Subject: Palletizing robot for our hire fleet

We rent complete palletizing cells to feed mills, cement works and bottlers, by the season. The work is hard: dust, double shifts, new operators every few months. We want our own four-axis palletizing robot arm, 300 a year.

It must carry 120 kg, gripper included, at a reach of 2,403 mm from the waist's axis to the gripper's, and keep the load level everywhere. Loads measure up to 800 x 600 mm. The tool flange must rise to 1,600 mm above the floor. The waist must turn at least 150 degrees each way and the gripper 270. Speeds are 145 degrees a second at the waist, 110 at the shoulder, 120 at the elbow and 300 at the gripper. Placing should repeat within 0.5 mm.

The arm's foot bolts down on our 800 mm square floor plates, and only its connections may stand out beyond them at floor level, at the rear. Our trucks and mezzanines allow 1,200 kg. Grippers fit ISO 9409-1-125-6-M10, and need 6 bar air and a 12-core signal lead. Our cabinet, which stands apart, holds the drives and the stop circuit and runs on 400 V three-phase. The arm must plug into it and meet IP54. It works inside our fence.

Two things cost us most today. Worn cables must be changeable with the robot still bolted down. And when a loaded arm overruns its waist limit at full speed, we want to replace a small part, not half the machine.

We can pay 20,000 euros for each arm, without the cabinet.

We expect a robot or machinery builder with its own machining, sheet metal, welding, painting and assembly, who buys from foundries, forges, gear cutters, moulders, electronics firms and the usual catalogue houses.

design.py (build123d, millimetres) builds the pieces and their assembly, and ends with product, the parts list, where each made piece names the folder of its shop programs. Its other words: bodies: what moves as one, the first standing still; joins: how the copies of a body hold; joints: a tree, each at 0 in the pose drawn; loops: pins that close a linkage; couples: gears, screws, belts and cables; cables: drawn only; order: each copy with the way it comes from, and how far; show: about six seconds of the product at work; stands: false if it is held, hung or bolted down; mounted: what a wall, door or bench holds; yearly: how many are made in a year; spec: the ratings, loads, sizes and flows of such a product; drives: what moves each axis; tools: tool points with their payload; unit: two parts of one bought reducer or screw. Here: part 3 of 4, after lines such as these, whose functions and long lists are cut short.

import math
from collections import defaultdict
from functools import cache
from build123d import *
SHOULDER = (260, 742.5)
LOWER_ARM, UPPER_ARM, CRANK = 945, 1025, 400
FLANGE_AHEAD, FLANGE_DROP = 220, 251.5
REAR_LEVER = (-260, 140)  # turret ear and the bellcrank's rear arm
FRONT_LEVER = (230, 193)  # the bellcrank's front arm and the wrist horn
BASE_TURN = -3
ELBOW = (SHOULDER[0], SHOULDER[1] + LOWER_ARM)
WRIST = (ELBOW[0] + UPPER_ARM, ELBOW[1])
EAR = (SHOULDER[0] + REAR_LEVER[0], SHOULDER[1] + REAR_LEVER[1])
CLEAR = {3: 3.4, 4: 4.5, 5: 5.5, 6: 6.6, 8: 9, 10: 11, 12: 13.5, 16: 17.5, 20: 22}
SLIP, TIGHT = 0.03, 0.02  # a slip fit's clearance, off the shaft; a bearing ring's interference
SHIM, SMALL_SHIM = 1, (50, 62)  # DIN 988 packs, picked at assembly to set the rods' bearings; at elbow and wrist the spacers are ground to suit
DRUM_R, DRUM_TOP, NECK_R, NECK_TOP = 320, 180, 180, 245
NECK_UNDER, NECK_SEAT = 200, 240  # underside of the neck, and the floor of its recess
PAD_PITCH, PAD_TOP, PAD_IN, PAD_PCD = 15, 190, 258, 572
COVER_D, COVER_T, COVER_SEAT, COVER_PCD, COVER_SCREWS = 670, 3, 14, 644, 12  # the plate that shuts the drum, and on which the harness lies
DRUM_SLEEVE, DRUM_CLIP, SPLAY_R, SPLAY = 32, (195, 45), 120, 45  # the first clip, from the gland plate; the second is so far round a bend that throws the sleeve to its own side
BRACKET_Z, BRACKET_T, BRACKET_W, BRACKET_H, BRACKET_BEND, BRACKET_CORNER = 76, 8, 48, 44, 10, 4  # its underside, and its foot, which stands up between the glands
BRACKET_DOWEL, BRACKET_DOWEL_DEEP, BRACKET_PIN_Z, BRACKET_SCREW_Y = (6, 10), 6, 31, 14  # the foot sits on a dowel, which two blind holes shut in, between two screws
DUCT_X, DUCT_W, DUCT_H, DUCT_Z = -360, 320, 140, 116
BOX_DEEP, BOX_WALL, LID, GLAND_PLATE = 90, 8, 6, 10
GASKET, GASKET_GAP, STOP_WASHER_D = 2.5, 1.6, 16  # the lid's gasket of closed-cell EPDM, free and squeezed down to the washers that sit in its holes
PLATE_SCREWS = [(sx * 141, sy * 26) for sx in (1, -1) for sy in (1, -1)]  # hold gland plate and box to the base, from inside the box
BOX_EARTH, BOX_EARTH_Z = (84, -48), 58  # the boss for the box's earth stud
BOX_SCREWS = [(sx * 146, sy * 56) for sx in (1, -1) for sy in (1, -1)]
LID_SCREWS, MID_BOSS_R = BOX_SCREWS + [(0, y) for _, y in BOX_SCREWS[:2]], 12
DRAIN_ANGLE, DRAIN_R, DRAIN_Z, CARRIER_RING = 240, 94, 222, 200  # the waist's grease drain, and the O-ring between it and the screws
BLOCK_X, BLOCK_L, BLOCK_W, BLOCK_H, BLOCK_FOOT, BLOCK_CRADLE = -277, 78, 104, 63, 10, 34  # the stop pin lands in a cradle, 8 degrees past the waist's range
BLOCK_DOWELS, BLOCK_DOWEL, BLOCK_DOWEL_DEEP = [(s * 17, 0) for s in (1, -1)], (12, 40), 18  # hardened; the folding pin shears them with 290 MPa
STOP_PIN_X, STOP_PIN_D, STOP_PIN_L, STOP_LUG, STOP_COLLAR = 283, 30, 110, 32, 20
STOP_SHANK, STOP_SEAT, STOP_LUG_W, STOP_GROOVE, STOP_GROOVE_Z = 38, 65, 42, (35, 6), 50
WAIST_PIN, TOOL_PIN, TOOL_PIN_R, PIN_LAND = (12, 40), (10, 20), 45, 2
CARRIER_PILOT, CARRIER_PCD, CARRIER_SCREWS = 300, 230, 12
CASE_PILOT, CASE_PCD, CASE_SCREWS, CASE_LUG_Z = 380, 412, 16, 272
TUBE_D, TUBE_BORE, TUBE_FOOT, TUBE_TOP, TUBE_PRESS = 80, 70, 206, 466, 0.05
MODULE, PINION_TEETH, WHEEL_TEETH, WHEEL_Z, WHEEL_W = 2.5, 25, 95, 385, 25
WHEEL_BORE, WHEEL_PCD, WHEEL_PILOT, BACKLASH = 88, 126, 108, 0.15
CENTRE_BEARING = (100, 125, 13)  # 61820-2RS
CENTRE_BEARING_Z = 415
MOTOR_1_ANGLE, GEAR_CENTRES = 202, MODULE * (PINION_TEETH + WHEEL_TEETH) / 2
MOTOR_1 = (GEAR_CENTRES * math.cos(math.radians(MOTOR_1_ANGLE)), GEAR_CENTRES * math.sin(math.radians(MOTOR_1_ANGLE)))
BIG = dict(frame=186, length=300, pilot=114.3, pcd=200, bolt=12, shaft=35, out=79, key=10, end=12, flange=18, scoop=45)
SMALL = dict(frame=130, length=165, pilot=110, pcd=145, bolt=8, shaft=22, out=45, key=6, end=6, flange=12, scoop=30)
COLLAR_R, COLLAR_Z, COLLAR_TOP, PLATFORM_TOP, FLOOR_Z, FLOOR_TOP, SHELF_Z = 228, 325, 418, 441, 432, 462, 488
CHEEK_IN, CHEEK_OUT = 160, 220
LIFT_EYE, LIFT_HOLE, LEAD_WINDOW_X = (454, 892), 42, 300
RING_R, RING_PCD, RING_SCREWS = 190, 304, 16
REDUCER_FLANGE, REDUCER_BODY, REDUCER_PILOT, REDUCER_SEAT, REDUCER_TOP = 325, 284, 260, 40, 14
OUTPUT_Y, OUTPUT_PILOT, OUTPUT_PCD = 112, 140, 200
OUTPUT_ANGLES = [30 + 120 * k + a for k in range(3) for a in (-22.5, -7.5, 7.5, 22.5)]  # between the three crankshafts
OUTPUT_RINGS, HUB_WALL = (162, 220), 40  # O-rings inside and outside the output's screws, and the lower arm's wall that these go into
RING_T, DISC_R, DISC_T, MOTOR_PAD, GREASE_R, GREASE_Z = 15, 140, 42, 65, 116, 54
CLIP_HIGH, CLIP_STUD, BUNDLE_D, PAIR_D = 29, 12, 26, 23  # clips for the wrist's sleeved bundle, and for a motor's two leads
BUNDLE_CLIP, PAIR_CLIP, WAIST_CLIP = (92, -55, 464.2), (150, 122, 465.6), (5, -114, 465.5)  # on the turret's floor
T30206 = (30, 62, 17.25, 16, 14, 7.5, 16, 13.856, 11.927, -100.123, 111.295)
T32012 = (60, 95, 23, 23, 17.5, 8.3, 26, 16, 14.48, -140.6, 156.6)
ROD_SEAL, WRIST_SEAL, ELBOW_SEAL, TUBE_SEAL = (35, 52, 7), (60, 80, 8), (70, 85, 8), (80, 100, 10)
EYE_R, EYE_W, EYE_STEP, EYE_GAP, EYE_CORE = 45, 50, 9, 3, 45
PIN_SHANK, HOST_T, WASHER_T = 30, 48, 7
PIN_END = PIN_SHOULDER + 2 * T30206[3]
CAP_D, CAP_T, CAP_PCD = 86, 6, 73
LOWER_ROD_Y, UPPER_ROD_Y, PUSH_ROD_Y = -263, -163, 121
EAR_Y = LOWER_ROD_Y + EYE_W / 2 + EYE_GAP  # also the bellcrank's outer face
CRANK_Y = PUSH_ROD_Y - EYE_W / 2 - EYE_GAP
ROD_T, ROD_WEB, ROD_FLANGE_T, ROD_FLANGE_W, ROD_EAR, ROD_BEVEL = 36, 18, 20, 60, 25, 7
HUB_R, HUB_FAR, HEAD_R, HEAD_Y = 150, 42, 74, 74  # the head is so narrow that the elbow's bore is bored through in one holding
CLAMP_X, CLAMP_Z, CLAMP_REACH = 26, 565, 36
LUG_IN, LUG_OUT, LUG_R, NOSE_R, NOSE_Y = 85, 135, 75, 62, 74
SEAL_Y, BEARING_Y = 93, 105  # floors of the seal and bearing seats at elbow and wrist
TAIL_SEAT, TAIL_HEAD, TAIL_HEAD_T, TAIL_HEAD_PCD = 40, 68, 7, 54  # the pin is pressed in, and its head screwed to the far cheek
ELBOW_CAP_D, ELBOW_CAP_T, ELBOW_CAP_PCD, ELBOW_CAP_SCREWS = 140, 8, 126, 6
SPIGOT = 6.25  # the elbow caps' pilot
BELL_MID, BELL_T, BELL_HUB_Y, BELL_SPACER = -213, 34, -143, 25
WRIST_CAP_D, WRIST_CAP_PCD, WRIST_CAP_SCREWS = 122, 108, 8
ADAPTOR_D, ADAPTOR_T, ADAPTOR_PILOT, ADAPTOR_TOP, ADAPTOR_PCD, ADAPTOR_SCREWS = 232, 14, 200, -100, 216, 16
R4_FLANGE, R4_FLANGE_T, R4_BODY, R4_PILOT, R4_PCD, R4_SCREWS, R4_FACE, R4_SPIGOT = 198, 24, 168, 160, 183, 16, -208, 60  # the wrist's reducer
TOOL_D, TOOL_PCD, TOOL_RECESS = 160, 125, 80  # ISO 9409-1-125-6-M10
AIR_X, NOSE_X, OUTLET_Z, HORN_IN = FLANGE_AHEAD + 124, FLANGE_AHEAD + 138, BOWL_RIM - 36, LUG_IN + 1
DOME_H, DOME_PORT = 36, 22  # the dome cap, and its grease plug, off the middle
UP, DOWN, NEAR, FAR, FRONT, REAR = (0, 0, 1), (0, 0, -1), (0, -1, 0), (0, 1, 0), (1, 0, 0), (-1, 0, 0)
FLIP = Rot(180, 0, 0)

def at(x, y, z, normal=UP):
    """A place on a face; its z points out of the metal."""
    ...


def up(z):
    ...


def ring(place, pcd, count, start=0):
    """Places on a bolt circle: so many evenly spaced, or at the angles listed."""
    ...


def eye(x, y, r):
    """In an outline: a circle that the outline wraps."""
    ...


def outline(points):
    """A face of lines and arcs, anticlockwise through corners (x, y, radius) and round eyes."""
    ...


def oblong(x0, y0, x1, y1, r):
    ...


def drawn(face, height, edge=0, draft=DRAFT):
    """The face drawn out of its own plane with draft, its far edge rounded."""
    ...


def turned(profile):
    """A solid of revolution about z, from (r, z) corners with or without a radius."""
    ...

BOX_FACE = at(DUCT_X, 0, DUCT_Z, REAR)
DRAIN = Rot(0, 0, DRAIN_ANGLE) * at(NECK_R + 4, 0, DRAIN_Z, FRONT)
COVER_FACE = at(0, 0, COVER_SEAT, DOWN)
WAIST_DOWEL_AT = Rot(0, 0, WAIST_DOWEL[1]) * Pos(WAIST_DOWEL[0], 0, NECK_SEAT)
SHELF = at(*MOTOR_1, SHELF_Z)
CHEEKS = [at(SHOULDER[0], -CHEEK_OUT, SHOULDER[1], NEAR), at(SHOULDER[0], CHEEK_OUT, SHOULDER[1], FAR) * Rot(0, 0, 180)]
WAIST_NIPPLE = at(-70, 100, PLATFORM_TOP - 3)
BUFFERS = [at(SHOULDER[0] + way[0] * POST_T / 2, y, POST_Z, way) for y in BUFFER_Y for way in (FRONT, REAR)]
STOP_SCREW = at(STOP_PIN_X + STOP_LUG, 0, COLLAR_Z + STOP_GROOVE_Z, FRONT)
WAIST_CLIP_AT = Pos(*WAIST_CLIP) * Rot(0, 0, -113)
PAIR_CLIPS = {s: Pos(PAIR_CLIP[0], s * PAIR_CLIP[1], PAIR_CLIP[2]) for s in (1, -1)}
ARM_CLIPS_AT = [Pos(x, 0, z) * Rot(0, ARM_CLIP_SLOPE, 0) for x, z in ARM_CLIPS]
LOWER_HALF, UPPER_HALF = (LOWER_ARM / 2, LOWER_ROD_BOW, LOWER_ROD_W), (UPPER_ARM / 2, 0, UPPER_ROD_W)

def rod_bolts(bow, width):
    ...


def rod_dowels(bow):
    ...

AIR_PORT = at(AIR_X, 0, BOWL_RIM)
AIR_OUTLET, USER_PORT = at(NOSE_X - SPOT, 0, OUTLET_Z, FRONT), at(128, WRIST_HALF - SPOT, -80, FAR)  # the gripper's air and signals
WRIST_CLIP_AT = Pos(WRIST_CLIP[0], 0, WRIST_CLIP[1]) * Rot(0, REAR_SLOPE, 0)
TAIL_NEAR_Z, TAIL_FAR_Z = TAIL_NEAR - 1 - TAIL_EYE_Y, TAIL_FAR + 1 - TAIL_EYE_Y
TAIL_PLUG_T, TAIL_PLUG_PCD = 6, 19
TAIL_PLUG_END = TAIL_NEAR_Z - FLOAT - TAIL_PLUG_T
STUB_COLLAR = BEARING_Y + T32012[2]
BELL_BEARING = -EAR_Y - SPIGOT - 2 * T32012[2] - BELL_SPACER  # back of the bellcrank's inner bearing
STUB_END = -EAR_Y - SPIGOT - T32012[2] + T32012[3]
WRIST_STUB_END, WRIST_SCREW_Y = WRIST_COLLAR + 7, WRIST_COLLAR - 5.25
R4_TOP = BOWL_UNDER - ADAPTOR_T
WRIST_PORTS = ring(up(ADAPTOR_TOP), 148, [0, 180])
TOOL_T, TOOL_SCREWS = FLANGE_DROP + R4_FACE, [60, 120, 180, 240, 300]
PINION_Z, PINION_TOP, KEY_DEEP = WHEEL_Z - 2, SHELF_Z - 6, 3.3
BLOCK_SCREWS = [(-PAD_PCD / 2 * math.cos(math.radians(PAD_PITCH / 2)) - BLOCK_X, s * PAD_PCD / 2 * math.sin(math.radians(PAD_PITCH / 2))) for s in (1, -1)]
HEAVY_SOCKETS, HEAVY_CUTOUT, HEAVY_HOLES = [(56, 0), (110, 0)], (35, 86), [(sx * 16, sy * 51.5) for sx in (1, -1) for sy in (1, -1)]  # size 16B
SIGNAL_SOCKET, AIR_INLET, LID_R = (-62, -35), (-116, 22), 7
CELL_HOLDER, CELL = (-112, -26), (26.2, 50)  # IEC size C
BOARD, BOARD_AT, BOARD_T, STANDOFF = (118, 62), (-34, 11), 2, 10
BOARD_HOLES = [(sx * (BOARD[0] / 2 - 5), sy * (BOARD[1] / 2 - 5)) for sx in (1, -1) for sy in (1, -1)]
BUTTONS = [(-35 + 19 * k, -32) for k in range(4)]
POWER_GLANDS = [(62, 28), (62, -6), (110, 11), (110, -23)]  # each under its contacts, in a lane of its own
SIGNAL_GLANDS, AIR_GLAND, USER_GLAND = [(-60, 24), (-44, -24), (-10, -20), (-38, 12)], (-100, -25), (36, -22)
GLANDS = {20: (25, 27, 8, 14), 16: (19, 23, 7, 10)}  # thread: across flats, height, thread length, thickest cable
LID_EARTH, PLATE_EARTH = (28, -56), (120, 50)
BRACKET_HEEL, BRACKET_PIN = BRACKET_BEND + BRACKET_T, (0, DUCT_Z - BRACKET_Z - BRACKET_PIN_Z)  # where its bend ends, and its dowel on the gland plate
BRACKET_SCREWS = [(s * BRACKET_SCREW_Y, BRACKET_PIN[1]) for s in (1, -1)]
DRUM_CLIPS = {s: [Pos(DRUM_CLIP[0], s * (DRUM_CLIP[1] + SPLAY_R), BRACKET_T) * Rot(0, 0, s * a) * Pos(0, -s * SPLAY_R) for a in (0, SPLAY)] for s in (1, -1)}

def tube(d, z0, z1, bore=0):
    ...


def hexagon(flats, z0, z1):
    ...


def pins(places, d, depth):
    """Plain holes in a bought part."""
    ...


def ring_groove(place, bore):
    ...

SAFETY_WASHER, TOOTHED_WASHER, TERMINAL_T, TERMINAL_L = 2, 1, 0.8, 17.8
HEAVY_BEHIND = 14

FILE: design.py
def panel_part(thread, head, high, behind):
    """Passes through the lid; a nut holds it from behind."""
    return tube(thread, -behind, 0) + tube(head, 0, high)


PANEL_NUTS = {32: (1.5, 36, 4), 25: (1.5, 30, 3.5), 20: (1, 24, 3), 12: (1, 15, 2.5)}  # thread: pitch, across flats, height


def panel_nut(thread):
    _, flats, high = PANEL_NUTS[thread]
    return hexagon(flats, 0, high) - tube(thread, 0, high)


def make_signal_socket():
    return panel_part(25, 32, 4, 22) + tube(23, 4, 20)


def make_air_inlet():
    return panel_part(20, 25, 12, 22) - tube(10, -22, 12)


def make_brake_button():
    """The button lies below its collar, so that a knock frees no brake."""
    return panel_part(12, 16, 6, 20) - tube(12, 2, 6) + tube(9, 2, 4)


def make_cell_holder():
    """Its cap unscrews from outside the lid."""
    return tube(32, -CELL[1] - 2, 0) + tube(38, 0, 4) + tube(32, 4, 12) - tube(CELL[0] + 0.4, 10 - CELL[1], 12)


def make_cell_cap():
    return tube(38, 4, 17) - tube(32, 4, 12) + tube(10, 10, 12)


def make_cell():
    return tube(CELL[0], 0, CELL[1] - 1.5) + tube(7.5, CELL[1] - 1.5, CELL[1])


def make_user_socket():
    return tube(16, -12, 0) + hexagon(19, 0, 4) + tube(14.5, 4, 14) - tube(11, 6, 14)


POWER_PLUG_L, SIGNAL_PLUG_L = 76, 62


def motor_plug(length, nut):
    """M23; its coupling nut screws onto the socket at z = 0."""
    with BuildPart() as p:
        add(turned([(11.5, 0), (nut / 2, 0), (nut / 2, 20), (nut / 2 - 1.5, 21), (nut / 2 - 1.5, length - 16), (0, length - 16), (0, 10), (11.5, 10)]))
        add([hexagon(nut - 4, length - 16, length - 6), tube(nut - 9, length - 6, length)])
    return p.part


# ---- servo motors: the flange's face is z = 0, the shaft points to -z
def servo_sockets(m):
    """Where the encoder's and the power plug screw on: down the near side of the large motor, and down the far side of the small one."""
    out = m["frame"] / 2 + 22
    if m is BIG:
        return [at(x, -out, m["length"] - 62, DOWN) for x in (-24, 24)]
    return [at(x, out, m["length"] - 46, DOWN) for x in (-17, 17)]


def servo_rooms(m):
    """Stator diameter, and the heights at which stator, brake and encoder begin and end."""
    length = m["length"]
    return round(0.79 * m["frame"]), (0.12 * length, 0.6 * length), (0.64 * length, 0.76 * length), (0.86 * length, 0.95 * length)

def servo_housing(m):
    half, length, r, journal = m["frame"] / 2, m["length"], m["scoop"], m["shaft"] + 5
    bore, stator, brake, encoder = servo_rooms(m)
    with BuildPart() as p:
        with BuildSketch(Plane.XY.offset(m["flange"])) as section:
            Rectangle(2 * half - 2, 2 * half - 2)
            with GridLocations(2 * half, 2 * half, 2, 2):
                Circle(r, mode=Mode.SUBTRACT)
            fillet(vertices(), 2)
        extrude(amount=length - m["flange"])
        add([drawn(oblong(-half, -half, half, half, 12), m["flange"], 0, 0), tube(m["pilot"] - SLIP, -3.5, 0)])
        seam = Solid.extrude(oblong(-half - 2, -half - 2, half + 2, half + 2, 3) - oblong(1.6 - half, 1.6 - half, half - 1.6, half - 1.6, 3), (0, 0, 1))
        add([up(z) * seam for z in (stator[0], stator[1], length - 16)], mode=Mode.SUBTRACT)  # between front shield, stator, brake housing and end cover
        for turn in (0, 90, 180, 270):  # the cover's eight screws, each in a notch
            heads = [Rot(0, 0, turn) * Pos(s * (half - r - 7), half - 8, length) for s in (1, -1)]
            notch = up(-6) * Solid.extrude(outline([eye(0, 0, 6), (6, 10), (-6, 10)]), (0, 0, 6))
            add([h * (notch - tube(8.5, -6, -1) + hexagon(4, -4, 0)) for h in heads], mode=Mode.SUBTRACT)
        for socket in servo_sockets(m):
            elbow = socket * up(-30)
            inward = FAR if m is BIG else NEAR
            add([socket * tube(23, -12, 10), socket * tube(26, -42, -6), at(*elbow.position, inward) * tube(25, 0, 25)])
        add([tube(bore, stator[0], brake[1]), tube(0.6 * bore, encoder[0], encoder[1] + 3), tube(journal + 0.06, -4, encoder[0])], mode=Mode.SUBTRACT)
        pins(ring(up(m["flange"]), m["pcd"], 4, 45), CLEAR[m["bolt"]], m["flange"])
        ring_groove(FLIP, servo_ring(m))
    return p.part


def servo_ring(m):
    return 120 if m is BIG else 114


def servo_stator(m):
    bore, (z0, z1), _, _ = servo_rooms(m)
    head, gap = 0.14 * (z1 - z0), 0.3 * bore + 0.8
    return turned([(gap + 3, z0 + 2, 3), (bore / 2 - 6, z0 + 2, 3), (bore / 2 - 6, z0 + head), (bore / 2, z0 + head), (bore / 2, z1 - head), (bore / 2 - 6, z1 - head), (bore / 2 - 6, z1, 3),
                   (gap + 3, z1, 3), (gap + 3, z1 - head), (gap, z1 - head), (gap, z0 + head), (gap + 3, z0 + head)])


def servo_rotor(m):
    bore, (z0, z1), _, encoder = servo_rooms(m)
    head, d = 0.14 * (z1 - z0), m["shaft"]
    with BuildPart() as p:
        add([tube(d, -m["out"], -6), tube(d + 5, -6, encoder[0] - 1), tube(0.6 * bore, z0 + head, z1 - head), tube(0.6 * bore, z0 + 0.1, z0 + 1.5), tube(12, encoder[0] - 1, encoder[1] - 2)])
        add(Pos(0, -m["key"] / 2 + 0.01, 3 - m["out"]) * Solid.make_box(d / 2 + 0.3 * m["key"] + 0.5 * (m is SMALL), m["key"] - 0.02, m["out"] - 14))  # DIN 6885 key
        pins([up(-m["out"]) * FLIP], m["end"], 30)
    return p.part


def servo_brake(m):
    bore, _, (z0, z1), _ = servo_rooms(m)
    return tube(0.85 * bore, z0, z1, m["shaft"] + 6)


def servo_encoder(m):
    bore, _, _, (z0, z1) = servo_rooms(m)
    return tube(0.5 * bore, z0, z1, 12.1)


# ---- cycloidal reducers: case with the pin ring, carrier with discs, crankshafts and spur gears, and input gear
def spur_gears(centres, d, z0, z1, start):
    add([place * (tube(d, z0, z1) + tube(d / 3, min(z0, z1) - 3, max(z0, z1) + 1)) for place in ring(Pos(), 2 * centres, 3, start)])


def input_gear(m, top, end, teeth_d, teeth):
    """Keyed on the motor's shaft, from its shoulder at top; from the shaft's end down through the teeth there is only the screw's clearance hole."""
    with BuildPart() as p:
        add([tube(m["shaft"] + 18, teeth[1] + 2, top), tube(teeth_d, teeth[0], teeth[1] + 2)])
        add(tube(m["shaft"], end - 0.5, top), mode=Mode.SUBTRACT)
        add(Pos(0, -m["key"] / 2, end - 0.5) * Solid.make_box(m["shaft"] / 2 + KEY_DEEP, m["key"], top - end + 0.5), mode=Mode.SUBTRACT)
        add(tube(CLEAR[m["end"]], teeth[0], end), mode=Mode.SUBTRACT)
    return p.part


# heights from the cheek's outer face
R2_CARRIER_TOP, R2_FACE, R2_GEAR = -43, OUTPUT_Y - CHEEK_OUT, (-40, -28)


def make_shoulder_case():
    with BuildPart() as p:
        add(turned([(122, 1), (122, -40), (118, -40), (118, -52), (124, -52), (124, -88), (118, -88), (118, -100), (129, -100), (129, -70), (REDUCER_BODY / 2 - 1, -70), (REDUCER_BODY / 2 - SLIP / 2, -69),
                    (REDUCER_BODY / 2 - SLIP / 2, -REDUCER_SEAT), (REDUCER_FLANGE / 2, -REDUCER_SEAT), (REDUCER_FLANGE / 2, -REDUCER_TOP), (REDUCER_PILOT / 2 - SLIP / 2, -REDUCER_TOP), (REDUCER_PILOT / 2 - SLIP / 2, 1)]))
        pins(ring(up(-REDUCER_TOP), RING_PCD, RING_SCREWS, 180 / RING_SCREWS), CLEAR[12], REDUCER_SEAT)
        ring_groove(up(-REDUCER_TOP), 270)
    return p.part


def make_shoulder_carrier():
    with BuildPart() as p:
        add(turned([(0, R2_FACE - 6), (OUTPUT_PILOT / 2 - SLIP / 2, R2_FACE - 6), (OUTPUT_PILOT / 2 - SLIP / 2, R2_FACE), (117.95, R2_FACE), (117.95, -87.95), (123, -87.95), (123, -71), (116, -71), (116, -69), (123, -69),
                    (123, -52.05), (117.95, -52.05), (117.95, R2_CARRIER_TOP), (15, R2_CARRIER_TOP), (15, -58), (0, -58)]))
        spur_gears(64, 95, *R2_GEAR, 90)
        pins(ring(up(R2_CARRIER_TOP), OUTPUT_PCD, OUTPUT_ANGLES), CLEAR[16], R2_CARRIER_TOP - R2_FACE)
        for bore in OUTPUT_RINGS:
            ring_groove(up(R2_FACE) * FLIP, bore)
    return p.part


def make_shoulder_input_gear():
    return input_gear(BIG, MOTOR_PAD - 6, MOTOR_PAD - BIG["out"], 32, R2_GEAR)


R1_TOP = 345
R1_LUGS = ring(up(COLLAR_Z), CASE_PCD, CASE_SCREWS, 180 / CASE_SCREWS)
R1_THREADS = ring(up(NECK_SEAT) * FLIP, CARRIER_PCD, CARRIER_SCREWS, 15)
SUN_THREADS = ring(up(WHEEL_Z), WHEEL_PCD, 6)


def make_waist_case():
    pilot = CASE_PILOT / 2 - SLIP / 2
    with BuildPart() as p:
        add(turned([(160, NECK_TOP + 2), (196, NECK_TOP + 2, 3), (196, 303), (217, 303), (217, COLLAR_Z), (pilot, COLLAR_Z), (pilot, R1_TOP - 1), (160, R1_TOP - 1), (160, 320), (170, 320), (170, 270), (160, 270)]))
        add([place * up(CASE_LUG_Z - COLLAR_Z) * drawn(oblong(-14, -17, 10, 17, 4), 32, 0, 0) for place in R1_LUGS])
        pins(R1_LUGS, CLEAR[10], COLLAR_Z - CASE_LUG_Z)
        ring_groove(up(COLLAR_Z), 386)
    return p.part


def make_waist_carrier():
    pilot = CARRIER_PILOT / 2 - SLIP / 2
    with BuildPart() as p:
        add(turned([(43, NECK_SEAT), (pilot, NECK_SEAT), (pilot, NECK_TOP + 2), (159.95, NECK_TOP + 2), (159.95, 270.05), (169, 270.05), (169, 294), (158, 294), (158, 296), (169, 296), (169, 319.95), (159.95, 319.95),
                    (159.95, R1_TOP), (50.03, R1_TOP), (50.03, 329.95), (43, 329.95)]))
        spur_gears(106.5, 100, R1_TOP + 3, R1_TOP + 19, 60)
        pins(R1_THREADS, 16, 36)
        pins([WAIST_DOWEL_AT * FLIP], WAIST_PIN[0], WAIST_PIN[1] / 2 + 2)
        pins(ring(up(R1_TOP), 2 * DRAIN_R, [DRAIN_ANGLE]), 8, R1_TOP - NECK_SEAT)
        ring_groove(up(NECK_SEAT) * FLIP, CARRIER_RING)
    return p.part


def make_waist_input_gear():
    with BuildPart() as p:
        add(turned([(WHEEL_BORE / 2, 330), (50, 330), (50, R1_TOP + 2), (56, R1_TOP + 2), (56, 368), (72, 368), (72, WHEEL_Z), (WHEEL_PILOT / 2 - SLIP / 2, WHEEL_Z), (WHEEL_PILOT / 2 - SLIP / 2, WHEEL_Z + 4), (WHEEL_BORE / 2, WHEEL_Z + 4)]))
        pins(SUN_THREADS, 8, 17)
    return p.part


R4_THREADS = ring(up(R4_FACE) * FLIP, TOOL_PCD, TOOL_SCREWS)
R4_GEAR = (-163, -155)


def make_wrist_case():
    with BuildPart() as p:
        low = R4_TOP - R4_FLANGE_T
        add(turned([(74, R4_FACE + 2), (R4_BODY / 2, R4_FACE + 2), (R4_BODY / 2, low), (R4_FLANGE / 2, low), (R4_FLANGE / 2, R4_TOP), (R4_PILOT / 2 - SLIP / 2, R4_TOP), (R4_PILOT / 2 - SLIP / 2, R4_TOP + 14),
                    (74, R4_TOP + 14), (74, -170), (78, -170), (78, -196), (74, -196)]))
        pins(ring(up(R4_TOP), R4_PCD, R4_SCREWS), CLEAR[8], R4_FLANGE_T)
        ring_groove(up(R4_TOP), 162)
    return p.part


def make_wrist_carrier():
    with BuildPart() as p:
        spigot = R4_SPIGOT / 2 - SLIP / 2
        add(turned([(0, R4_FACE - 5), (spigot, R4_FACE - 5), (spigot, R4_FACE), (73.95, R4_FACE), (73.95, -195.95), (77.5, -195.95), (77.5, -170.05), (73.95, -170.05), (73.95, -166), (9, -166), (9, -174), (0, -174)]))
        spur_gears(40, 55, *R4_GEAR, 30)
        pins(R4_THREADS, 12, 24)
        pins([Pos(TOOL_PIN_R, 0, R4_FACE) * FLIP], TOOL_PIN[0], TOOL_PIN[1] / 2)
    return p.part


def make_wrist_input_gear():
    return input_gear(SMALL, ADAPTOR_TOP - 6, ADAPTOR_TOP - SMALL["out"], 24, R4_GEAR)


# ======================================================================== the robot, in the order in which it is built
PLACES, BODIES, JOINS = defaultdict(list), defaultdict(list), []


def way_of(place, sign=1):
    return [round(sign * v, 6) for v in place.z_axis.direction]


def copies(piece, body, places):
    names = []
    for place in places if isinstance(places, list) else [places]:
        PLACES[piece].append(place)
        names.append(f"{piece}-{len(PLACES[piece])}")
    BODIES[body] += names
    return names


def put(steps, piece, body, places, way=None, travel=150):
    """One step of the order; the piece comes along its own z unless a way is given."""
    names = copies(piece, body, places)
    steps.append({"put": names, "from": list(way or way_of(places[0] if isinstance(places, list) else places)), "travel": travel})
    return names[0]


def put_unit(steps, parts, way, travel=150):
    """The parts of one bought unit, each (piece, body, place)."""
    names = [copies(*part)[0] for part in parts]
    steps.append({"put": names, "from": list(way), "travel": travel})
    return names


def put_group(steps, name, inner, way, travel):
    steps += [{"group": name, "steps": inner}, {"put": ["@" + name], "from": list(way), "travel": travel}]


def bolt(steps, size, body, places, sunk=False):
    return put(steps, ("Sunk screw " if sunk else "Screw ") + size, body, places, travel=int(size.split("x")[1]) + 15)


def taper(steps, number, outer, inner, place, way):
    return put_unit(steps, [(f"Cup {number}", outer, place), (f"Cone {number}", inner, place)], way, 90)


def press(steps, piece, body, place, host, way=None, travel=100):
    JOINS.append([put(steps, piece, body, place, way, travel), host, "press"])


def seal(steps, size, body, place, housing, way):
    press(steps, "Lip seal %dx%dx%d" % size, body, place, housing, way)


def in_plane(x, z, y=0):
    return Pos(x, y, z)


def plus(a, b):
    return (a[0] + b[0], a[1] + b[1])


def fit_eye(steps, frame, rod, body, host):
    """Seal and two bearings into a rod's eye; frame lies on the eye's inner face."""
    out = way_of(frame)
    seal(steps, ROD_SEAL, body, frame * up(1), rod, out)
    return [taper(steps, 30206, body, host, frame * place, out)[1] for place in (up(EYE_STEP), up(EYE_STEP + 2 * T30206[2]) * FLIP)]


def cap_eye(steps, frame, body, cap="Rod cap"):
    put(steps, "Shim %dx%d" % SMALL_SHIM, body, frame * up(EYE_STEP + 2 * T30206[2]), travel=60)
    name = put(steps, cap, body, frame * up(EYE_W), travel=30)
    bolt(steps, "M5x16", body, ring(frame * up(EYE_W + CAP_T), CAP_PCD, 4, 45), True)
    return name


def close_eye(steps, frame, body, host, size="M10x100"):
    put(steps, "Pin washer", host, frame * up(PIN_END), travel=40)
    bolt(steps, size, host, frame * up(PIN_END + WASHER_T), True)
    cap_eye(steps, frame, body)


def join_halves(steps, body, flange, bow, width, second, place):
    """The second half of a levelling rod; flange is the first half's end face."""
    first = steps[0]["put"][0]
    for x, y in rod_dowels(bow):
        press(steps, "Dowel 8x20", body, flange * Pos(x, y, -10), first, travel=30)
    name = put(steps, second, body, place, way_of(flange), 40)
    bolt(steps, "M6x50", body, [flange * Pos(x, y, ROD_FLANGE_T) for x, y in rod_bolts(bow, width)])
    put(steps, "Nut M6", body, [flange * Pos(x, y, -ROD_FLANGE_T) * FLIP for x, y in rod_bolts(bow, width)], travel=20)
    return name


def servo(steps, m, body, rotor, place, turn=0):
    """A motor, with the O-ring in its flange."""
    size = "Large" if m is BIG else "Wrist"
    names = put_unit(steps, [(f"{size} servo {part}", body, place) for part in ("housing", "stator", "brake", "encoder")] + [(f"{size} servo rotor", rotor, place * Rot(0, 0, turn))], way_of(place))
    put(steps, f"O-ring {servo_ring(m)}x3", body, place * up(1.15), way_of(place, -1))
    return [names[1], names[4]]


def mount_servo(steps, m, name, inner, body, place):
    put_group(steps, name, inner, way_of(place), 200)
    bolt(steps, "M12x40" if m is BIG else "M8x25", body, ring(place * up(m["flange"]), m["pcd"], 4, 45))
    encoder, power = (place * socket for socket in servo_sockets(m))
    for piece, socket, s in (("Encoder plug", encoder, -1), ("Motor plug", power, 1)):
        if m is BIG:
            put(steps, piece, body, socket, travel=14)
        else:  # down past the motor's corner into the bowl, and up onto its socket
            steps.append({"put": copies(piece, body, socket), "path": [way_of(socket, 14), [35 * s, -15, 0], [0, 0, 200]]})
    return encoder * up(SIGNAL_PLUG_L), power * up(POWER_PLUG_L)


BASE = Rot(0, 0, BASE_TURN)
SHOULDER_AT, ELBOW_AT, WRIST_AT = in_plane(*SHOULDER), in_plane(*ELBOW), in_plane(*WRIST)
CRANK_PIN, TAIL_PIN = plus(SHOULDER, (-CRANK, 0)), plus(ELBOW, (-CRANK, 0))
REAR_PIN, FRONT_PIN, HORN_PIN = plus(ELBOW, REAR_LEVER), plus(ELBOW, FRONT_LEVER), plus(WRIST, FRONT_LEVER)
WRIST_AXIS = WRIST_AT * Pos(FLANGE_AHEAD, 0, 0)
ORDER, MOTORS, GEARS, PLUGS = [], {}, {}, {}


def eye_frame(pin, y, way):
    return at(pin[0], y - way[1] * EYE_W / 2, pin[1], way)


def build_waist():
    """The base stands on an open frame, so that the carrier's screws are reached from below. The floor cover follows them, and need not come off for the harness."""
    put(ORDER, "Base", "base", BASE)
    put(ORDER, "Drain plug", "base", BASE * DRAIN, travel=30)
    press(ORDER, "Diamond pin 12x40", "base", BASE * WAIST_DOWEL_AT * up(-WAIST_PIN[1] / 2), "Base-1", travel=40)
    block = BASE * Pos(BLOCK_X, 0, PAD_TOP)
    for x, y in BLOCK_DOWELS:
        press(ORDER, "Hardened dowel", "base", block * Pos(x, y, -BLOCK_DOWEL_DEEP), "Base-1", travel=40)
    put(ORDER, "Stop block", "base", block)
    put(ORDER, "Screw M12x25", "base", [block * Pos(x, y, BLOCK_FOOT) for x, y in BLOCK_SCREWS], travel=BLOCK_H + 15)
    turret, reducer, wheel, gear = [], [], [], Rot(0, 0, MOTOR_1_ANGLE)
    put(turret, "Turret", "turret", Pos())
    seal(turret, TUBE_SEAL, "turret", up(CENTRE_BEARING_Z + CENTRE_BEARING[2] + 2 + TUBE_SEAL[2]) * FLIP, "Turret-1", DOWN)
    sun = put(wheel, "Waist reducer centre gear", "centre gear", gear)  # it stands on the anvil while the bearing is pressed onto the wheel
    hub = put(wheel, "Centre wheel", "centre gear", gear)
    bolt(wheel, "M8x25", "centre gear", ring(gear * up(WHEEL_Z + WHEEL_W - 9), WHEEL_PCD, 6))
    _, inner = put_unit(wheel, [("Centre bearing outer ring", "turret", up(CENTRE_BEARING_Z)), ("Centre bearing inner ring", "centre gear", up(CENTRE_BEARING_Z))], UP)
    JOINS.append([inner, hub, "press"])
    _, carrier = put_unit(reducer, [("Waist reducer case", "turret", Pos()), ("Waist reducer carrier", "base", BASE)], UP)
    GEARS["waist"] = [sun, carrier]
    put_group(reducer, "centre gear", wheel, UP, 60)
    put(reducer, "O-ring 386x3", "turret", up(COLLAR_Z - 1.15))
    put(reducer, f"O-ring {CARRIER_RING}x3", "base", up(NECK_SEAT + 1.15), DOWN)
    put_group(turret, "waist reducer", reducer, DOWN, 150)
    bolt(turret, "M10x70", "turret", [lug * up(CASE_LUG_Z - COLLAR_Z) * FLIP for lug in R1_LUGS])
    put(turret, "Stop pin", "turret", Pos(STOP_PIN_X, 0, COLLAR_Z), DOWN, STOP_SEAT + 5)
    put(turret, "Set screw M5x16", "turret", STOP_SCREW * up(STOP_GROOVE[0] / 2 + 16 - STOP_LUG), travel=30)
    put(turret, f"Clip {BUNDLE_D}", "turret", [Pos(*BUNDLE_CLIP), WAIST_CLIP_AT], travel=30)
    put(turret, f"Clip {PAIR_D}", "turret", list(PAIR_CLIPS.values()), travel=30)
    put(turret, "Grease nipple", "turret", WAIST_NIPPLE, travel=30)
    for place in BUFFERS:
        put(turret, "Buffer", "turret", place, travel=30)
    put_group(ORDER, "turret", turret, UP, 300)
    bolt(ORDER, "M16x70", "base", [BASE * p * up(NECK_SEAT - NECK_UNDER) for p in R1_THREADS])
    put(ORDER, "Floor cover", "base", BASE * COVER_FACE, travel=30)
    bolt(ORDER, "M6x16", "base", ring(BASE * COVER_FACE * up(COVER_T), COVER_PCD, COVER_SCREWS, 180 / COVER_SCREWS))
    guide = []
    name = put(guide, "Cable tube", "base", BASE)
    press(guide, "Tube bush", "base", up(TUBE_FOOT) * FLIP, name, travel=30)
    put_group(ORDER, "cable tube", guide, UP, 300)  # after the turret, so that it enters the seal from its air side, in plain view; its lower bush goes in and comes out with it
    JOINS.append([name, "Base-1", "press"])
    press(ORDER, "Tube bush", "base", up(TUBE_TOP), name, travel=30)
    motor, shaft = [], Pos(*MOTOR_1) * gear
    MOTORS["waist"] = servo(motor, BIG, "turret", "waist rotor", SHELF, MOTOR_1_ANGLE)
    put(motor, "Waist pinion", "waist rotor", shaft, DOWN)
    put(motor, "Pinion washer", "waist rotor", shaft * up(PINION_Z) * FLIP)
    bolt(motor, "M12x60", "waist rotor", shaft * up(PINION_Z - 9) * FLIP, True)
    PLUGS["waist"] = mount_servo(ORDER, BIG, "waist motor", motor, "turret", SHELF)


def shoulder_drive(cheek, link):
    """Reducer, motor flange and motor; the link hangs on the reducer's main bearings alone."""
    reducer, motor, face = [], [], cheek * up(MOTOR_PAD)
    _, carrier = put_unit(reducer, [("Shoulder reducer case", "turret", cheek), ("Shoulder reducer carrier", link, cheek)], way_of(cheek))
    for bore in OUTPUT_RINGS:
        put(reducer, f"O-ring {bore}x3", link, cheek * up(R2_FACE + 1.15), way_of(cheek, -1))
    put_group(ORDER, link + " reducer", reducer, way_of(cheek), 150)
    put(ORDER, "Safety washer M16", link, ring(cheek * up(R2_CARRIER_TOP), OUTPUT_PCD, OUTPUT_ANGLES), travel=60)
    bolt(ORDER, "M16x90", link, ring(cheek * up(R2_CARRIER_TOP + SAFETY_WASHER), OUTPUT_PCD, OUTPUT_ANGLES))
    put(ORDER, "O-ring 270x3", "turret", cheek * up(-REDUCER_TOP - 1.15))
    put(ORDER, "Motor flange", "turret", cheek)
    bolt(ORDER, "M12x60", "turret", ring(cheek * up(RING_T - 13), RING_PCD, RING_SCREWS, 180 / RING_SCREWS))
    top, bottom = ring(cheek * up(GREASE_Z), 2 * GREASE_R, 2, 90)
    put(ORDER, "Grease nipple", "turret", top, travel=30)
    put(ORDER, "Drain plug", "turret", bottom, travel=30)
    MOTORS[link] = servo(motor, BIG, "turret", link + " rotor", face)
    GEARS[link] = [put(motor, "Shoulder reducer input gear", link + " rotor", cheek, way_of(cheek, -1), 100), carrier]
    bolt(motor, "M12x50", link + " rotor", cheek * up(R2_GEAR[0]) * FLIP)
    PLUGS[link] = mount_servo(ORDER, BIG, link + " motor", motor, "turret", face)


def build_shoulder():
    crank, arm = [], []
    name = put(crank, "Crank", "crank", SHOULDER_AT)
    press(crank, "Crank pin", "crank", eye_frame(CRANK_PIN, PUSH_ROD_Y, FAR), name)
    bolt(crank, "M12x30", "crank", at(CRANK_PIN[0], CRANK_Y - HOST_T, CRANK_PIN[1], NEAR), True)
    put_group(ORDER, "crank", crank, UP, 500)
    shoulder_drive(CHEEKS[1], "crank")
    put(arm, "Lower arm", "lower arm", SHOULDER_AT)
    put(arm, "Harness clamp", "lower arm", SHOULDER_AT * Pos(CLAMP_X, 0, CLAMP_Z), NEAR)
    bolt(arm, "M6x20", "lower arm", SHOULDER_AT * at(CLAMP_X + CLAMP_REACH, -6, CLAMP_Z, NEAR))
    put_group(ORDER, "lower arm", arm, UP, 500)
    shoulder_drive(CHEEKS[0], "lower arm")


def build_elbow():
    low, high = eye_frame(CRANK_PIN, PUSH_ROD_Y, FAR), eye_frame(TAIL_PIN, PUSH_ROD_Y, FAR)
    rod = []
    name = put(rod, "Push rod", "push rod", in_plane(*CRANK_PIN, PUSH_ROD_Y))
    fit_eye(rod, low, name, "push rod", "crank")
    JOINS.extend([cone, "Tail pin-1", "press"] for cone in fit_eye(rod, high, name, "push rod", "upper arm"))
    cap = cap_eye(rod, high, "push rod", "Rod seal cap")
    seal(rod, ROD_SEAL, "push rod", high * up(EYE_W + CAP_T - 1) * FLIP, cap, FAR)
    put_group(ORDER, "push rod", rod, FAR, 60)
    close_eye(ORDER, low, "push rod", "crank", "M10x25")
    arm = []
    name = put(arm, "Upper arm", "upper arm", ELBOW_AT)
    lug = lambda way, y: ELBOW_AT * at(0, way[1] * y, 0, way)
    for way in (NEAR, FAR):
        seal(arm, ELBOW_SEAL, "upper arm", lug(way, SEAL_Y), name, way)
        press(arm, "Cup 32012", "upper arm", lug(way, BEARING_Y), name)
    for place in ARM_CLIPS_AT:  # in through the nose
        arm.append({"put": copies(f"Clip {BUNDLE_D}", "upper arm", ELBOW_AT * place), "path": [way_of(place, 20), [round(v, 1) for v in place.x_axis.direction * (UPPER_ARM + 110 - place.position.X)]]})
    put_group(ORDER, "upper arm", arm, UP, 250)
    for way, piece in ((NEAR, "Elbow shaft"), (FAR, "Elbow stub")):
        stub = []
        put(stub, piece, "lower arm", lug(way, 0))
        put(stub, "Cone 32012", "lower arm", lug(way, BEARING_Y), way_of(lug(way, 0), -1))
        put(stub, "Elbow spacer", "lower arm", lug(way, HEAD_Y), way_of(lug(way, 0), -1))
        put_group(ORDER, piece.lower(), stub, way, 150)
    bolt(ORDER, "M20x160", "lower arm", lug(FAR, STUB_COLLAR + 8 - 21))
    put(ORDER, "Elbow cap", "upper arm", lug(FAR, LUG_OUT))
    bolt(ORDER, "M5x20", "upper arm", ring(lug(FAR, LUG_OUT + ELBOW_CAP_T), ELBOW_CAP_PCD, ELBOW_CAP_SCREWS, 90), True)
    cover = put(ORDER, "Elbow seal cover", "upper arm", lug(NEAR, LUG_OUT))
    bolt(ORDER, "M5x16", "upper arm", ring(lug(NEAR, LUG_OUT + 6), ELBOW_CAP_PCD, ELBOW_CAP_SCREWS, 90), True)
    seal(ORDER, ELBOW_SEAL, "upper arm", lug(NEAR, LUG_OUT + 6) * FLIP, cover, NEAR)
    press(ORDER, "Tail pin", "upper arm", high, name, travel=150)
    bolt(ORDER, "M5x20", "upper arm", ring(high * up(TAIL_FAR_Z + TAIL_HEAD_T), TAIL_HEAD_PCD, 4, 45), True)
    press(ORDER, "Tail plug", "upper arm", high, name, NEAR, 70)
    bolt(ORDER, "M5x20", "upper arm", ring(high * up(TAIL_PLUG_END) * FLIP, TAIL_PLUG_PCD, 4, 45), True)


def build_wrist():
    wrist, motor = [], []
    boss = lambda way, y: WRIST_AT * at(0, way[1] * y, 0, way)
    name = put(wrist, "Wrist housing", "wrist", WRIST_AT)
    for way in (NEAR, FAR):
        seal(wrist, WRIST_SEAL, "wrist", boss(way, SEAL_Y), name, way)
        press(wrist, "Cup 30210", "wrist", boss(way, BEARING_Y), name)
    put(wrist, f"Clip {BUNDLE_D}", "wrist", WRIST_AT * WRIST_CLIP_AT, travel=30)
    put(wrist, "Wrist adaptor", "wrist", WRIST_AXIS, DOWN)
    bolt(wrist, "M8x30", "wrist", ring(WRIST_AXIS * up(R4_TOP) * FLIP, ADAPTOR_PCD, ADAPTOR_SCREWS))
    put(wrist, "Grease nipple", "wrist", WRIST_AXIS * WRIST_PORTS[0], travel=30)
    put(wrist, "Drain plug", "wrist", WRIST_AXIS * WRIST_PORTS[1], travel=30)
    put(wrist, "O-ring 162x3", "wrist", WRIST_AXIS * up(R4_TOP - 1.15), DOWN)
    _, carrier = put_unit(wrist, [("Wrist reducer case", "wrist", WRIST_AXIS), ("Wrist reducer carrier", "flange", WRIST_AXIS)], DOWN)
    bolt(wrist, "M8x40", "wrist", ring(WRIST_AXIS * up(R4_TOP - R4_FLANGE_T) * FLIP, R4_PCD, R4_SCREWS))
    press(wrist, "Diamond pin 10x20", "flange", WRIST_AXIS * Pos(TOOL_PIN_R, 0, R4_FACE + TOOL_PIN[1] / 2) * FLIP, carrier, DOWN, 30)
    put(wrist, "Tool flange", "flange", WRIST_AXIS * up(-FLANGE_DROP), DOWN)
    bolt(wrist, "M12x50", "flange", ring(WRIST_AXIS * up(13.5 - FLANGE_DROP) * FLIP, TOOL_PCD, TOOL_SCREWS))
    face = WRIST_AXIS * up(ADAPTOR_TOP)
    MOTORS["flange"] = servo(motor, SMALL, "wrist", "flange rotor", face)
    GEARS["flange"] = [put(motor, "Wrist reducer input gear", "flange rotor", WRIST_AXIS, DOWN, 100), carrier]
    bolt(motor, "M6x35", "flange rotor", WRIST_AXIS * up(R4_GEAR[0]) * FLIP)
    PLUGS["flange"] = mount_servo(wrist, SMALL, "wrist motor", motor, "wrist", face)
    put(wrist, "Air fitting", "wrist", WRIST_AT * AIR_PORT, travel=30)
    put(wrist, "Gripper socket", "wrist", WRIST_AT * USER_PORT, travel=30)
    put_group(ORDER, "wrist", wrist, FRONT, 200)
    for way, name in ((NEAR, "near"), (FAR, "far")):
        stub, inward = [], way_of(boss(way, 0), -1)
        put(stub, "Wrist stub", "upper arm", boss(way, 0))
        put(stub, "Cone 30210", "upper arm", boss(way, BEARING_Y), inward)
        put(stub, "Wrist spacer", "upper arm", boss(way, NOSE_Y), inward)
        put_group(ORDER, name + " wrist stub", stub, way, 120)
        bolt(ORDER, "M12x90", "upper arm", boss(way, WRIST_SCREW_Y))
    for way, cap in ((NEAR, "Wrist dome cap"), (FAR, "Wrist flat cap")):
        put(ORDER, cap, "wrist", boss(way, LUG_OUT))
        bolt(ORDER, "M5x20", "wrist", ring(boss(way, LUG_OUT + 10), WRIST_CAP_PCD, WRIST_CAP_SCREWS), True)
    put(ORDER, "Drain plug", "wrist", boss(NEAR, LUG_OUT + DOME_H) * Pos(0, DOME_PORT), travel=30)


def build_levelling():
    horn, front = eye_frame(HORN_PIN, UPPER_ROD_Y, NEAR), eye_frame(FRONT_PIN, UPPER_ROD_Y, FAR)
    put(ORDER, "Front pin", "wrist", horn)
    inner = at(HORN_PIN[0], -HORN_IN, HORN_PIN[1], FAR)
    put(ORDER, "Shaft washer", "wrist", inner, travel=40)
    bolt(ORDER, "M12x35", "wrist", inner * up(9), True)
    rod, first = [], in_plane(*HORN_PIN, UPPER_ROD_Y) * Rot(0, -90, 0)
    a = put(rod, "Upper rod half", "upper rod", first)
    b = join_halves(rod, "upper rod", first * up(UPPER_HALF[0]), *UPPER_HALF[1:], "Upper rod half", in_plane(*FRONT_PIN, UPPER_ROD_Y) * Rot(0, 0, 180) * Rot(0, -90, 0))
    fit_eye(rod, horn, a, "upper rod", "wrist")
    fit_eye(rod, front, b, "upper rod", "bellcrank")
    put(rod, "Front pin", "bellcrank", front, NEAR)
    close_eye(rod, front, "upper rod", "bellcrank", "M10x25")
    put_group(ORDER, "upper rod", rod, NEAR, 80)
    close_eye(ORDER, horn, "upper rod", "wrist", "M10x25")
    bell, hub = [], lambda y: ELBOW_AT * at(0, -y, 0, NEAR)
    name = put(bell, "Bellcrank", "bellcrank", ELBOW_AT)
    seal(bell, ELBOW_SEAL, "bellcrank", hub(-BELL_HUB_Y + 0.5), name, NEAR)
    taper(bell, 32012, "bellcrank", "lower arm", hub(BELL_BEARING), NEAR)
    put(bell, "Bellcrank spacer", "lower arm", hub(BELL_BEARING + T32012[2]))
    taper(bell, 32012, "bellcrank", "lower arm", hub(-EAR_Y - SPIGOT) * FLIP, NEAR)
    put_group(ORDER, "bellcrank", bell, NEAR, 120)
    put(ORDER, "Shaft washer", "lower arm", hub(STUB_END))
    bolt(ORDER, "M12x30", "lower arm", hub(STUB_END + 9), True)
    put(ORDER, "Elbow cap", "bellcrank", hub(-EAR_Y))
    bolt(ORDER, "M5x20", "bellcrank", ring(hub(-EAR_Y + ELBOW_CAP_T), ELBOW_CAP_PCD, ELBOW_CAP_SCREWS, 90), True)
    outer = at(FRONT_PIN[0], EAR_Y, FRONT_PIN[1], NEAR)
    put(ORDER, "Pin retainer", "bellcrank", outer)
    bolt(ORDER, "M12x35", "bellcrank", outer * up(11), True)
    ear, rear = eye_frame(EAR, LOWER_ROD_Y, NEAR), eye_frame(REAR_PIN, LOWER_ROD_Y, NEAR)
    put(ORDER, "Rod pin", "turret", ear)
    put(ORDER, "Rod pin", "bellcrank", rear)
    rod, first = [], in_plane(*EAR, LOWER_ROD_Y)
    a = put(rod, "Lower rod foot", "lower rod", first)
    b = join_halves(rod, "lower rod", first * up(LOWER_HALF[0]), *LOWER_HALF[1:], "Lower rod head", in_plane(*REAR_PIN, LOWER_ROD_Y))
    fit_eye(rod, ear, a, "lower rod", "turret")
    fit_eye(rod, rear, b, "lower rod", "bellcrank")
    put_group(ORDER, "lower rod", rod, NEAR, 80)
    close_eye(ORDER, ear, "lower rod", "turret")
    close_eye(ORDER, rear, "lower rod", "bellcrank")


PLATE_FACE = BASE * BOX_FACE * up(GLAND_PLATE)
BRACKET_AT = BASE * Pos(DUCT_X, 0, BRACKET_Z)
LID_FACE = PLATE_FACE * up(BOX_DEEP + GASKET_GAP + LID)
EARTH_STUDS = {"plate": PLATE_FACE * Pos(*PLATE_EARTH) * Rot(0, 0, 180), "box": PLATE_FACE * Pos(*BOX_EARTH, BOX_EARTH_Z), "lid": LID_FACE * Pos(*LID_EARTH, -LID) * FLIP}

BOARD_PLACE = LID_FACE * Pos(*BOARD_AT, -LID - STANDOFF) * FLIP


def earth_stud(steps, place):
    for piece, z in (("Toothed washer M5", 0), ("Ring terminal", TOOTHED_WASHER), ("Toothed washer M5", TOOTHED_WASHER + TERMINAL_T)):
        put(steps, piece, "base", place * up(z), travel=20)
    bolt(steps, "M5x8", "base", place * up(2 * TOOTHED_WASHER + TERMINAL_T))


def build_box():
    face, box, lid = BASE * BOX_FACE, [], []
    plate = put(box, "Gland plate", "base", face)
    press(box, "Dowel 6x10", "base", face * Pos(*BRACKET_PIN, BRACKET_DOWEL_DEEP) * FLIP, plate, travel=30)
    put(box, "Cable gland M20", "base", [face * Pos(*p) * FLIP for p in (*POWER_GLANDS, AIR_GLAND)], travel=30)
    put(box, "Cable gland M16", "base", [face * Pos(*p) * FLIP for p in (*SIGNAL_GLANDS, USER_GLAND)], travel=30)
    earth_stud(box, EARTH_STUDS["plate"])
    name = put(box, "Connector box", "base", PLATE_FACE)
    bolt(box, "M8x25", "base", [face * Pos(*p, 0.3) * FLIP for p in BOX_SCREWS], True)
    put(box, "Harness bracket", "base", BRACKET_AT, way_of(face, -1), 40)
    bolt(box, "M6x16", "base", [face * Pos(*p, -BRACKET_T) * FLIP for p in BRACKET_SCREWS])
    put(box, f"Clip {DRUM_SLEEVE}", "base", [BRACKET_AT * place for places in DRUM_CLIPS.values() for place in places], travel=30)
    earth_stud(box, EARTH_STUDS["box"])
    JOINS.append([put(box, "Box gasket", "base", PLATE_FACE * up(BOX_DEEP + (GASKET_GAP - GASKET) / 2)), name, "glue"])
    put(box, "Washer M8", "base", [PLATE_FACE * Pos(*p, BOX_DEEP) for p in LID_SCREWS], travel=20)
    put_group(ORDER, "connector box", box, way_of(face), 320)  # with the harness in its clips, in through the duct
    put(ORDER, "Toothed washer M8", "base", [PLATE_FACE * Pos(*p) for p in PLATE_SCREWS], travel=BOX_DEEP + 10)
    put(ORDER, "Screw M8x25", "base", [PLATE_FACE * Pos(*p, TOOTHED_WASHER) for p in PLATE_SCREWS], travel=BOX_DEEP + 30)
    put(lid, "Box lid", "base", LID_FACE * up(-LID))
    earth_stud(lid, EARTH_STUDS["lid"])
    for piece, spot in zip(("Heavy duty socket", "Second heavy duty socket"), HEAVY_SOCKETS):
        put(lid, piece, "base", LID_FACE * Pos(*spot))
    bolt(lid, "M4x10", "base", [LID_FACE * Pos(a + x, b + y, 4) for a, b in HEAVY_SOCKETS for x, y in HEAVY_HOLES])
    for piece, nut, spots in (("Signal socket", 25, [SIGNAL_SOCKET]), ("Air inlet", 20, [AIR_INLET]), ("Cell holder", 32, [CELL_HOLDER]), ("Brake release button", 12, BUTTONS)):
        for spot in spots:
            put(lid, piece, "base", LID_FACE * Pos(*spot), travel=70)
            put(lid, f"Panel nut M{nut}", "base", LID_FACE * Pos(*spot, -LID) * FLIP, travel=60)
    put(lid, "Standoff", "base", [BOARD_PLACE * Pos(x, y, -STANDOFF) for x, y in BOARD_HOLES], travel=30)
    bolt(lid, "M3x10", "base", [LID_FACE * Pos(BOARD_AT[0] + x, BOARD_AT[1] + y) for x, y in BOARD_HOLES])
    put(lid, "Brake board", "base", BOARD_PLACE, travel=40)
    bolt(lid, "M3x6", "base", [BOARD_PLACE * Pos(x, y, BOARD_T) for x, y in BOARD_HOLES])
    put_group(ORDER, "lid", lid, way_of(face), 80)
    bolt(ORDER, "M8x25", "base", [LID_FACE * Pos(*p) for p in LID_SCREWS])
    put(ORDER, "Encoder cell", "base", LID_FACE * Pos(*CELL_HOLDER, 10 - CELL[1]), travel=70)
    put(ORDER, "Cell cap", "base", LID_FACE * Pos(*CELL_HOLDER), travel=20)
    put(ORDER, "Signal plug", "base", LID_FACE * Pos(*SIGNAL_SOCKET, 10), travel=20)


for build in (build_waist, build_shoulder, build_elbow, build_wrist, build_levelling, build_box):
    build()


# ======================================================================== the harness
SERVO_LEAD, CONDUIT, HOSE, WIRE, EARTH = "#e8701a rubber", "black rubber", "#1d78d8 plastic", "grey rubber", "#9bc21f rubber"
TUBE_RING, TUBE_FAN_Z, DRUM_BEND = 24, 320, 100  # the ten leads stand on this radius in the cable tube, from this height up; the sleeves' bends in the drum
NOSE_BOW = (70, 26)  # the crest of the sleeve's slack, behind and above the wrist pivot
CORE_D, GLAND_Z = 3.4, GLANDS[20][2] - GLAND_PLATE - BOX_DEEP - GASKET_GAP - LID  # a power core; the glands' inner ends, from the lid's face
SIGNAL_PINS = [(SIGNAL_SOCKET[0] + x, SIGNAL_SOCKET[1] + y, -22) for x, y in ((-4.5, 4.5), (4.5, 4.5), (-4.5, -4.5), (4.5, -4.5))]
# The service loops turn here, behind the lid. Each is 25 or more longer than it must be with the lid drawn off 100
POWER_TURNS, SIGNAL_TURNS, USER_TURN = (143, 143, 29, 29), ((-136, 28), (-114, 22), (-120, -52), (32, -12)), (-16, -36)
BRAKE_TURNS, BRAKE_PITCH = ((-60, 30), (-50, 26), (-32, 24), (-34, -12)), 2 * 3.96
KINDS, PAIRED = ("encoder", "power"), (-7.2, 4.4)  # in the order of each motor's PLUGS; the two leads' heights in a clip, on the near side
ARCHES = {2: (((39, -82, 509), (0.85, -0.5, -0.1)), ((25, -65, 529), (0.55, -0.8, 0.1))), 3: (((37, 80, 526), (0.7, 0.7, 0)), ((10, 80, 522), (0.7, 0.7, 0)))}  # from the tube over to their clips
LEADS = {  # diameter, gland, height at which it crosses the duct, side of its sleeve in the drum, seat in that sleeve, angle in the cable tube
    "power 1": (14, POWER_GLANDS[0], 98, -1, (-5, -5), 228), "encoder 1": (8, SIGNAL_GLANDS[0], 94, -1, (5, -10), 192),
    "power 2": (14, POWER_GLANDS[1], 116, -1, (5, 5), 272), "encoder 2": (8, SIGNAL_GLANDS[1], 146, -1, (-7, 7), 309),
    "power 3": (14, POWER_GLANDS[2], 108, 1, (-6, -4), 154), "encoder 3": (8, SIGNAL_GLANDS[2], 144, 1, (-8, 8), 117),
    "power 4": (11, POWER_GLANDS[3], 122, 1, (6, 4), 45), "encoder 4": (8, SIGNAL_GLANDS[3], 140, 1, (-2, 11), 11),
    "air": (10, AIR_GLAND, 136, 1, (5, -9), 82), "gripper": (7, USER_GLAND, 114, -1, (11, -5), 340),
}


def stop(body, spot, way, place=Pos()):
    """A point of a cable, and its direction there."""
    return [body, place * Pos(*spot), Vector((Rot(*place.orientation) * Pos(*way)).position).normalized()]


def cable(d, finish, stops):
    return {"d": d, "finish": finish, "through": [[body, [round(v, 1) for v in place.position], [round(v, 3) for v in way]] for body, place, way in stops]}


def beside(stops, offset):
    return [[body, Pos(*offset) * place, way] for body, place, way in stops]


def sleeved(stops, across, over):
    """Beside a run that lies in the arm's plane."""
    return [[body, Pos(way.cross(Vector(FAR)) * over + Vector(FAR) * across) * place, way] for body, place, way in stops]


def plugged(body, plug):
    return [body, plug, -plug.z_axis.direction]


def clipped(body, place):
    return [stop(body, (x, 0, CLIP_HIGH), FRONT, place) for x in (-11, 11)]


def behind_lid(spot, way):
    return stop("base", spot, way, LID_FACE)


def service_loop(contact, turn, gland_at, bend=None):
    """Folded behind the lid: from a contact out to its turn, and back along the gland plate into its gland."""
    high = contact[2] - GLAND_Z
    bend = bend or high / 4
    start, end, middle = Vector(contact), Vector(*gland_at, GLAND_Z), Vector(*turn, GLAND_Z + high / 2)
    out, back, rise, r = (Vector(turn) - Vector(contact[:2])).normalized(), (Vector(gland_at) - Vector(turn)).normalized(), Vector(UP), high / 2 - bend
    return [behind_lid(spot, way) for spot, way in ((start, DOWN), (start + (out - rise) * bend, out), (middle + (rise - out) * r, out), (middle, DOWN),
                                                    (middle + (back - rise) * r, back), (end + (rise - back) * bend, back), (end, DOWN))]


def box_loops():
    """Each lead's jacket ends in its gland. Its cores go on to their socket, and a power lead's brake pair goes to the brake board."""
    runs = [cable(6, WIRE, service_loop(*places)) for places in zip(SIGNAL_PINS, SIGNAL_TURNS, SIGNAL_GLANDS)]
    for k, (x, y) in enumerate(POWER_GLANDS):
        for core, finish in enumerate((CONDUIT, CONDUIT, CONDUIT, EARTH)):
            lane = y + (core - 1.5) * CORE_D
            runs.append(cable(CORE_D, finish, service_loop((x, lane, -HEAVY_BEHIND), (POWER_TURNS[k], lane), (x, lane))))
        runs.append(cable(4, WIRE, service_loop(board_pin("brakes", (k - 1.5) * BRAKE_PITCH), BRAKE_TURNS[k], (x - 4.5, y), 14)))
    return [*runs, cable(5.5, WIRE, service_loop((HEAVY_SOCKETS[1][0], USER_TURN[1], -HEAVY_BEHIND), USER_TURN, USER_GLAND))]


def air_loop():
    """The hose's service loop lies flat, for its wider bends."""
    x, y = AIR_GLAND
    return [behind_lid(*place) for place in (((*AIR_INLET, -22), DOWN), ((-87, 34, -54), (1, 0.35, -0.05)), ((-25, 37, -55), (1, 0, -0.05)), ((6, 6, -60), (0, -1, -0.12)),
                                             ((-25, y, -66), (-1, 0, -0.05)), ((x + 31, y, -68), REAR))]


def drum_sleeve(s):
    """Through two clips on the harness bracket, down onto the floor cover, and round to the cable tube. From these clips to the turret's the
    leads have 1.1 m in which the waist's 165 degrees twist them."""
    r, y, z = DRUM_BEND, s * DRUM_SLEEVE / 2, COVER_SEAT + DRUM_SLEEVE / 2
    first, second = (clipped("base", BRACKET_AT * place) for place in DRUM_CLIPS[s])
    coil = ((r, y + s * 2 * r, 2.2 * z), (1, 0, -0.35)), ((2 * r, y + s * r, z), (0, -s, 0)), ((r, y, z), REAR), ((0, y, z + r), UP)
    return [*first, *second, *(stop("base", *place, BASE) for place in coil)]


def wound(stops, across, over):
    """Beside a run that winds about the waist's axis and does not twist."""
    seats = []
    for body, place, way in stops:
        level = way.cross(Vector(UP))
        aside = level.normalized() if level.length > 0.1 else aside
        seats.append([body, Pos(aside * across + aside.cross(way) * over) * place, way])
    return seats


def halfway(first, second):
    """The middle of a lead's free bend between two stops."""
    (body, start, leaves), (_, end, arrives) = first, second
    span = end.position - start.position
    return stop(body, start.position + span / 2 + (leaves - arrives) * span.length / 8, span.normalized() * 6 - leaves - arrives)


def lead(name, finish, onward, box=()):
    """From its gland across the duct, in a sleeve round the drum, and up the cable tube."""
    d, gland_at, level, s, seat_at, angle = LEADS[name]
    x, y = TUBE_RING * math.cos(math.radians(angle)), TUBE_RING * math.sin(math.radians(angle))
    gland_ends, drum = [behind_lid((*gland_at, z), DOWN) for z in (GLAND_Z, GLAND_Z - GLANDS[20][1] - GLANDS[20][2])], wound(drum_sleeve(s), *seat_at)
    duct = halfway(gland_ends[1], drum[0])
    return cable(d, finish, [*box, *gland_ends, *beside([duct], (0, 0, level - duct[1].position.Z)), *drum, stop("base", (x, y, TUBE_FAN_Z), UP), stop("turret", (x, y, TUBE_TOP), UP), *onward])


def waist_leads():
    """Through a clip on the floor, and in one sleeve round the near cheek's heel, which forks under the motor's plugs."""
    shared = [*clipped("turret", WAIST_CLIP_AT), stop("turret", (-69, -186, 501), (-0.85, -0.35, 0.3)), stop("turret", (-132, -188, 570), (-0.25, 0.25, 1))]
    arches = stop("turret", (-11, -57, 503), (0.7, -0.6, -0.4)), stop("turret", (6, -62, 505), (0.5, -0.75, -0.2))
    runs = [cable(BUNDLE_D, CONDUIT, shared)]
    for kind, plug, arch, lift in zip(KINDS, PLUGS["waist"], arches, PAIRED):
        inside, end = wound(shared, 0, lift), plugged("turret", plug)
        fork = [inside[-1], halfway(inside[-1], end)]
        runs += [lead(f"{kind} 1", SERVO_LEAD, [arch, *inside, fork[1], end]), cable(LEADS[f"{kind} 1"][0] + 3, CONDUIT, fork)]
    return runs


def shoulder_leads(link, axis, s):
    """Through a clip on the floor, past the buffers' post and through the cheek's window, and in two conduits up to the motor."""
    runs = []
    for kind, plug, arch, z, lift in zip(KINDS, PLUGS[link], ARCHES[axis], (491, 520)[::-s], PAIRED):
        outside = [stop("turret", (LEAD_WINDOW_X - 2, s * y, z), (0, s, 0)) for y in (CHEEK_IN + 10, CHEEK_OUT)] + [plugged("turret", plug)]
        floor = [stop("turret", *arch), *beside(clipped("turret", PAIR_CLIPS[s]), (0, 0, -s * lift)), stop("turret", (LEAD_WINDOW_X - 50, s * PAIR_CLIP[1], z), FRONT)]
        runs += [lead(f"{kind} {axis}", SERVO_LEAD, [*floor, *outside]), cable(20, CONDUIT, outside)]
    return runs
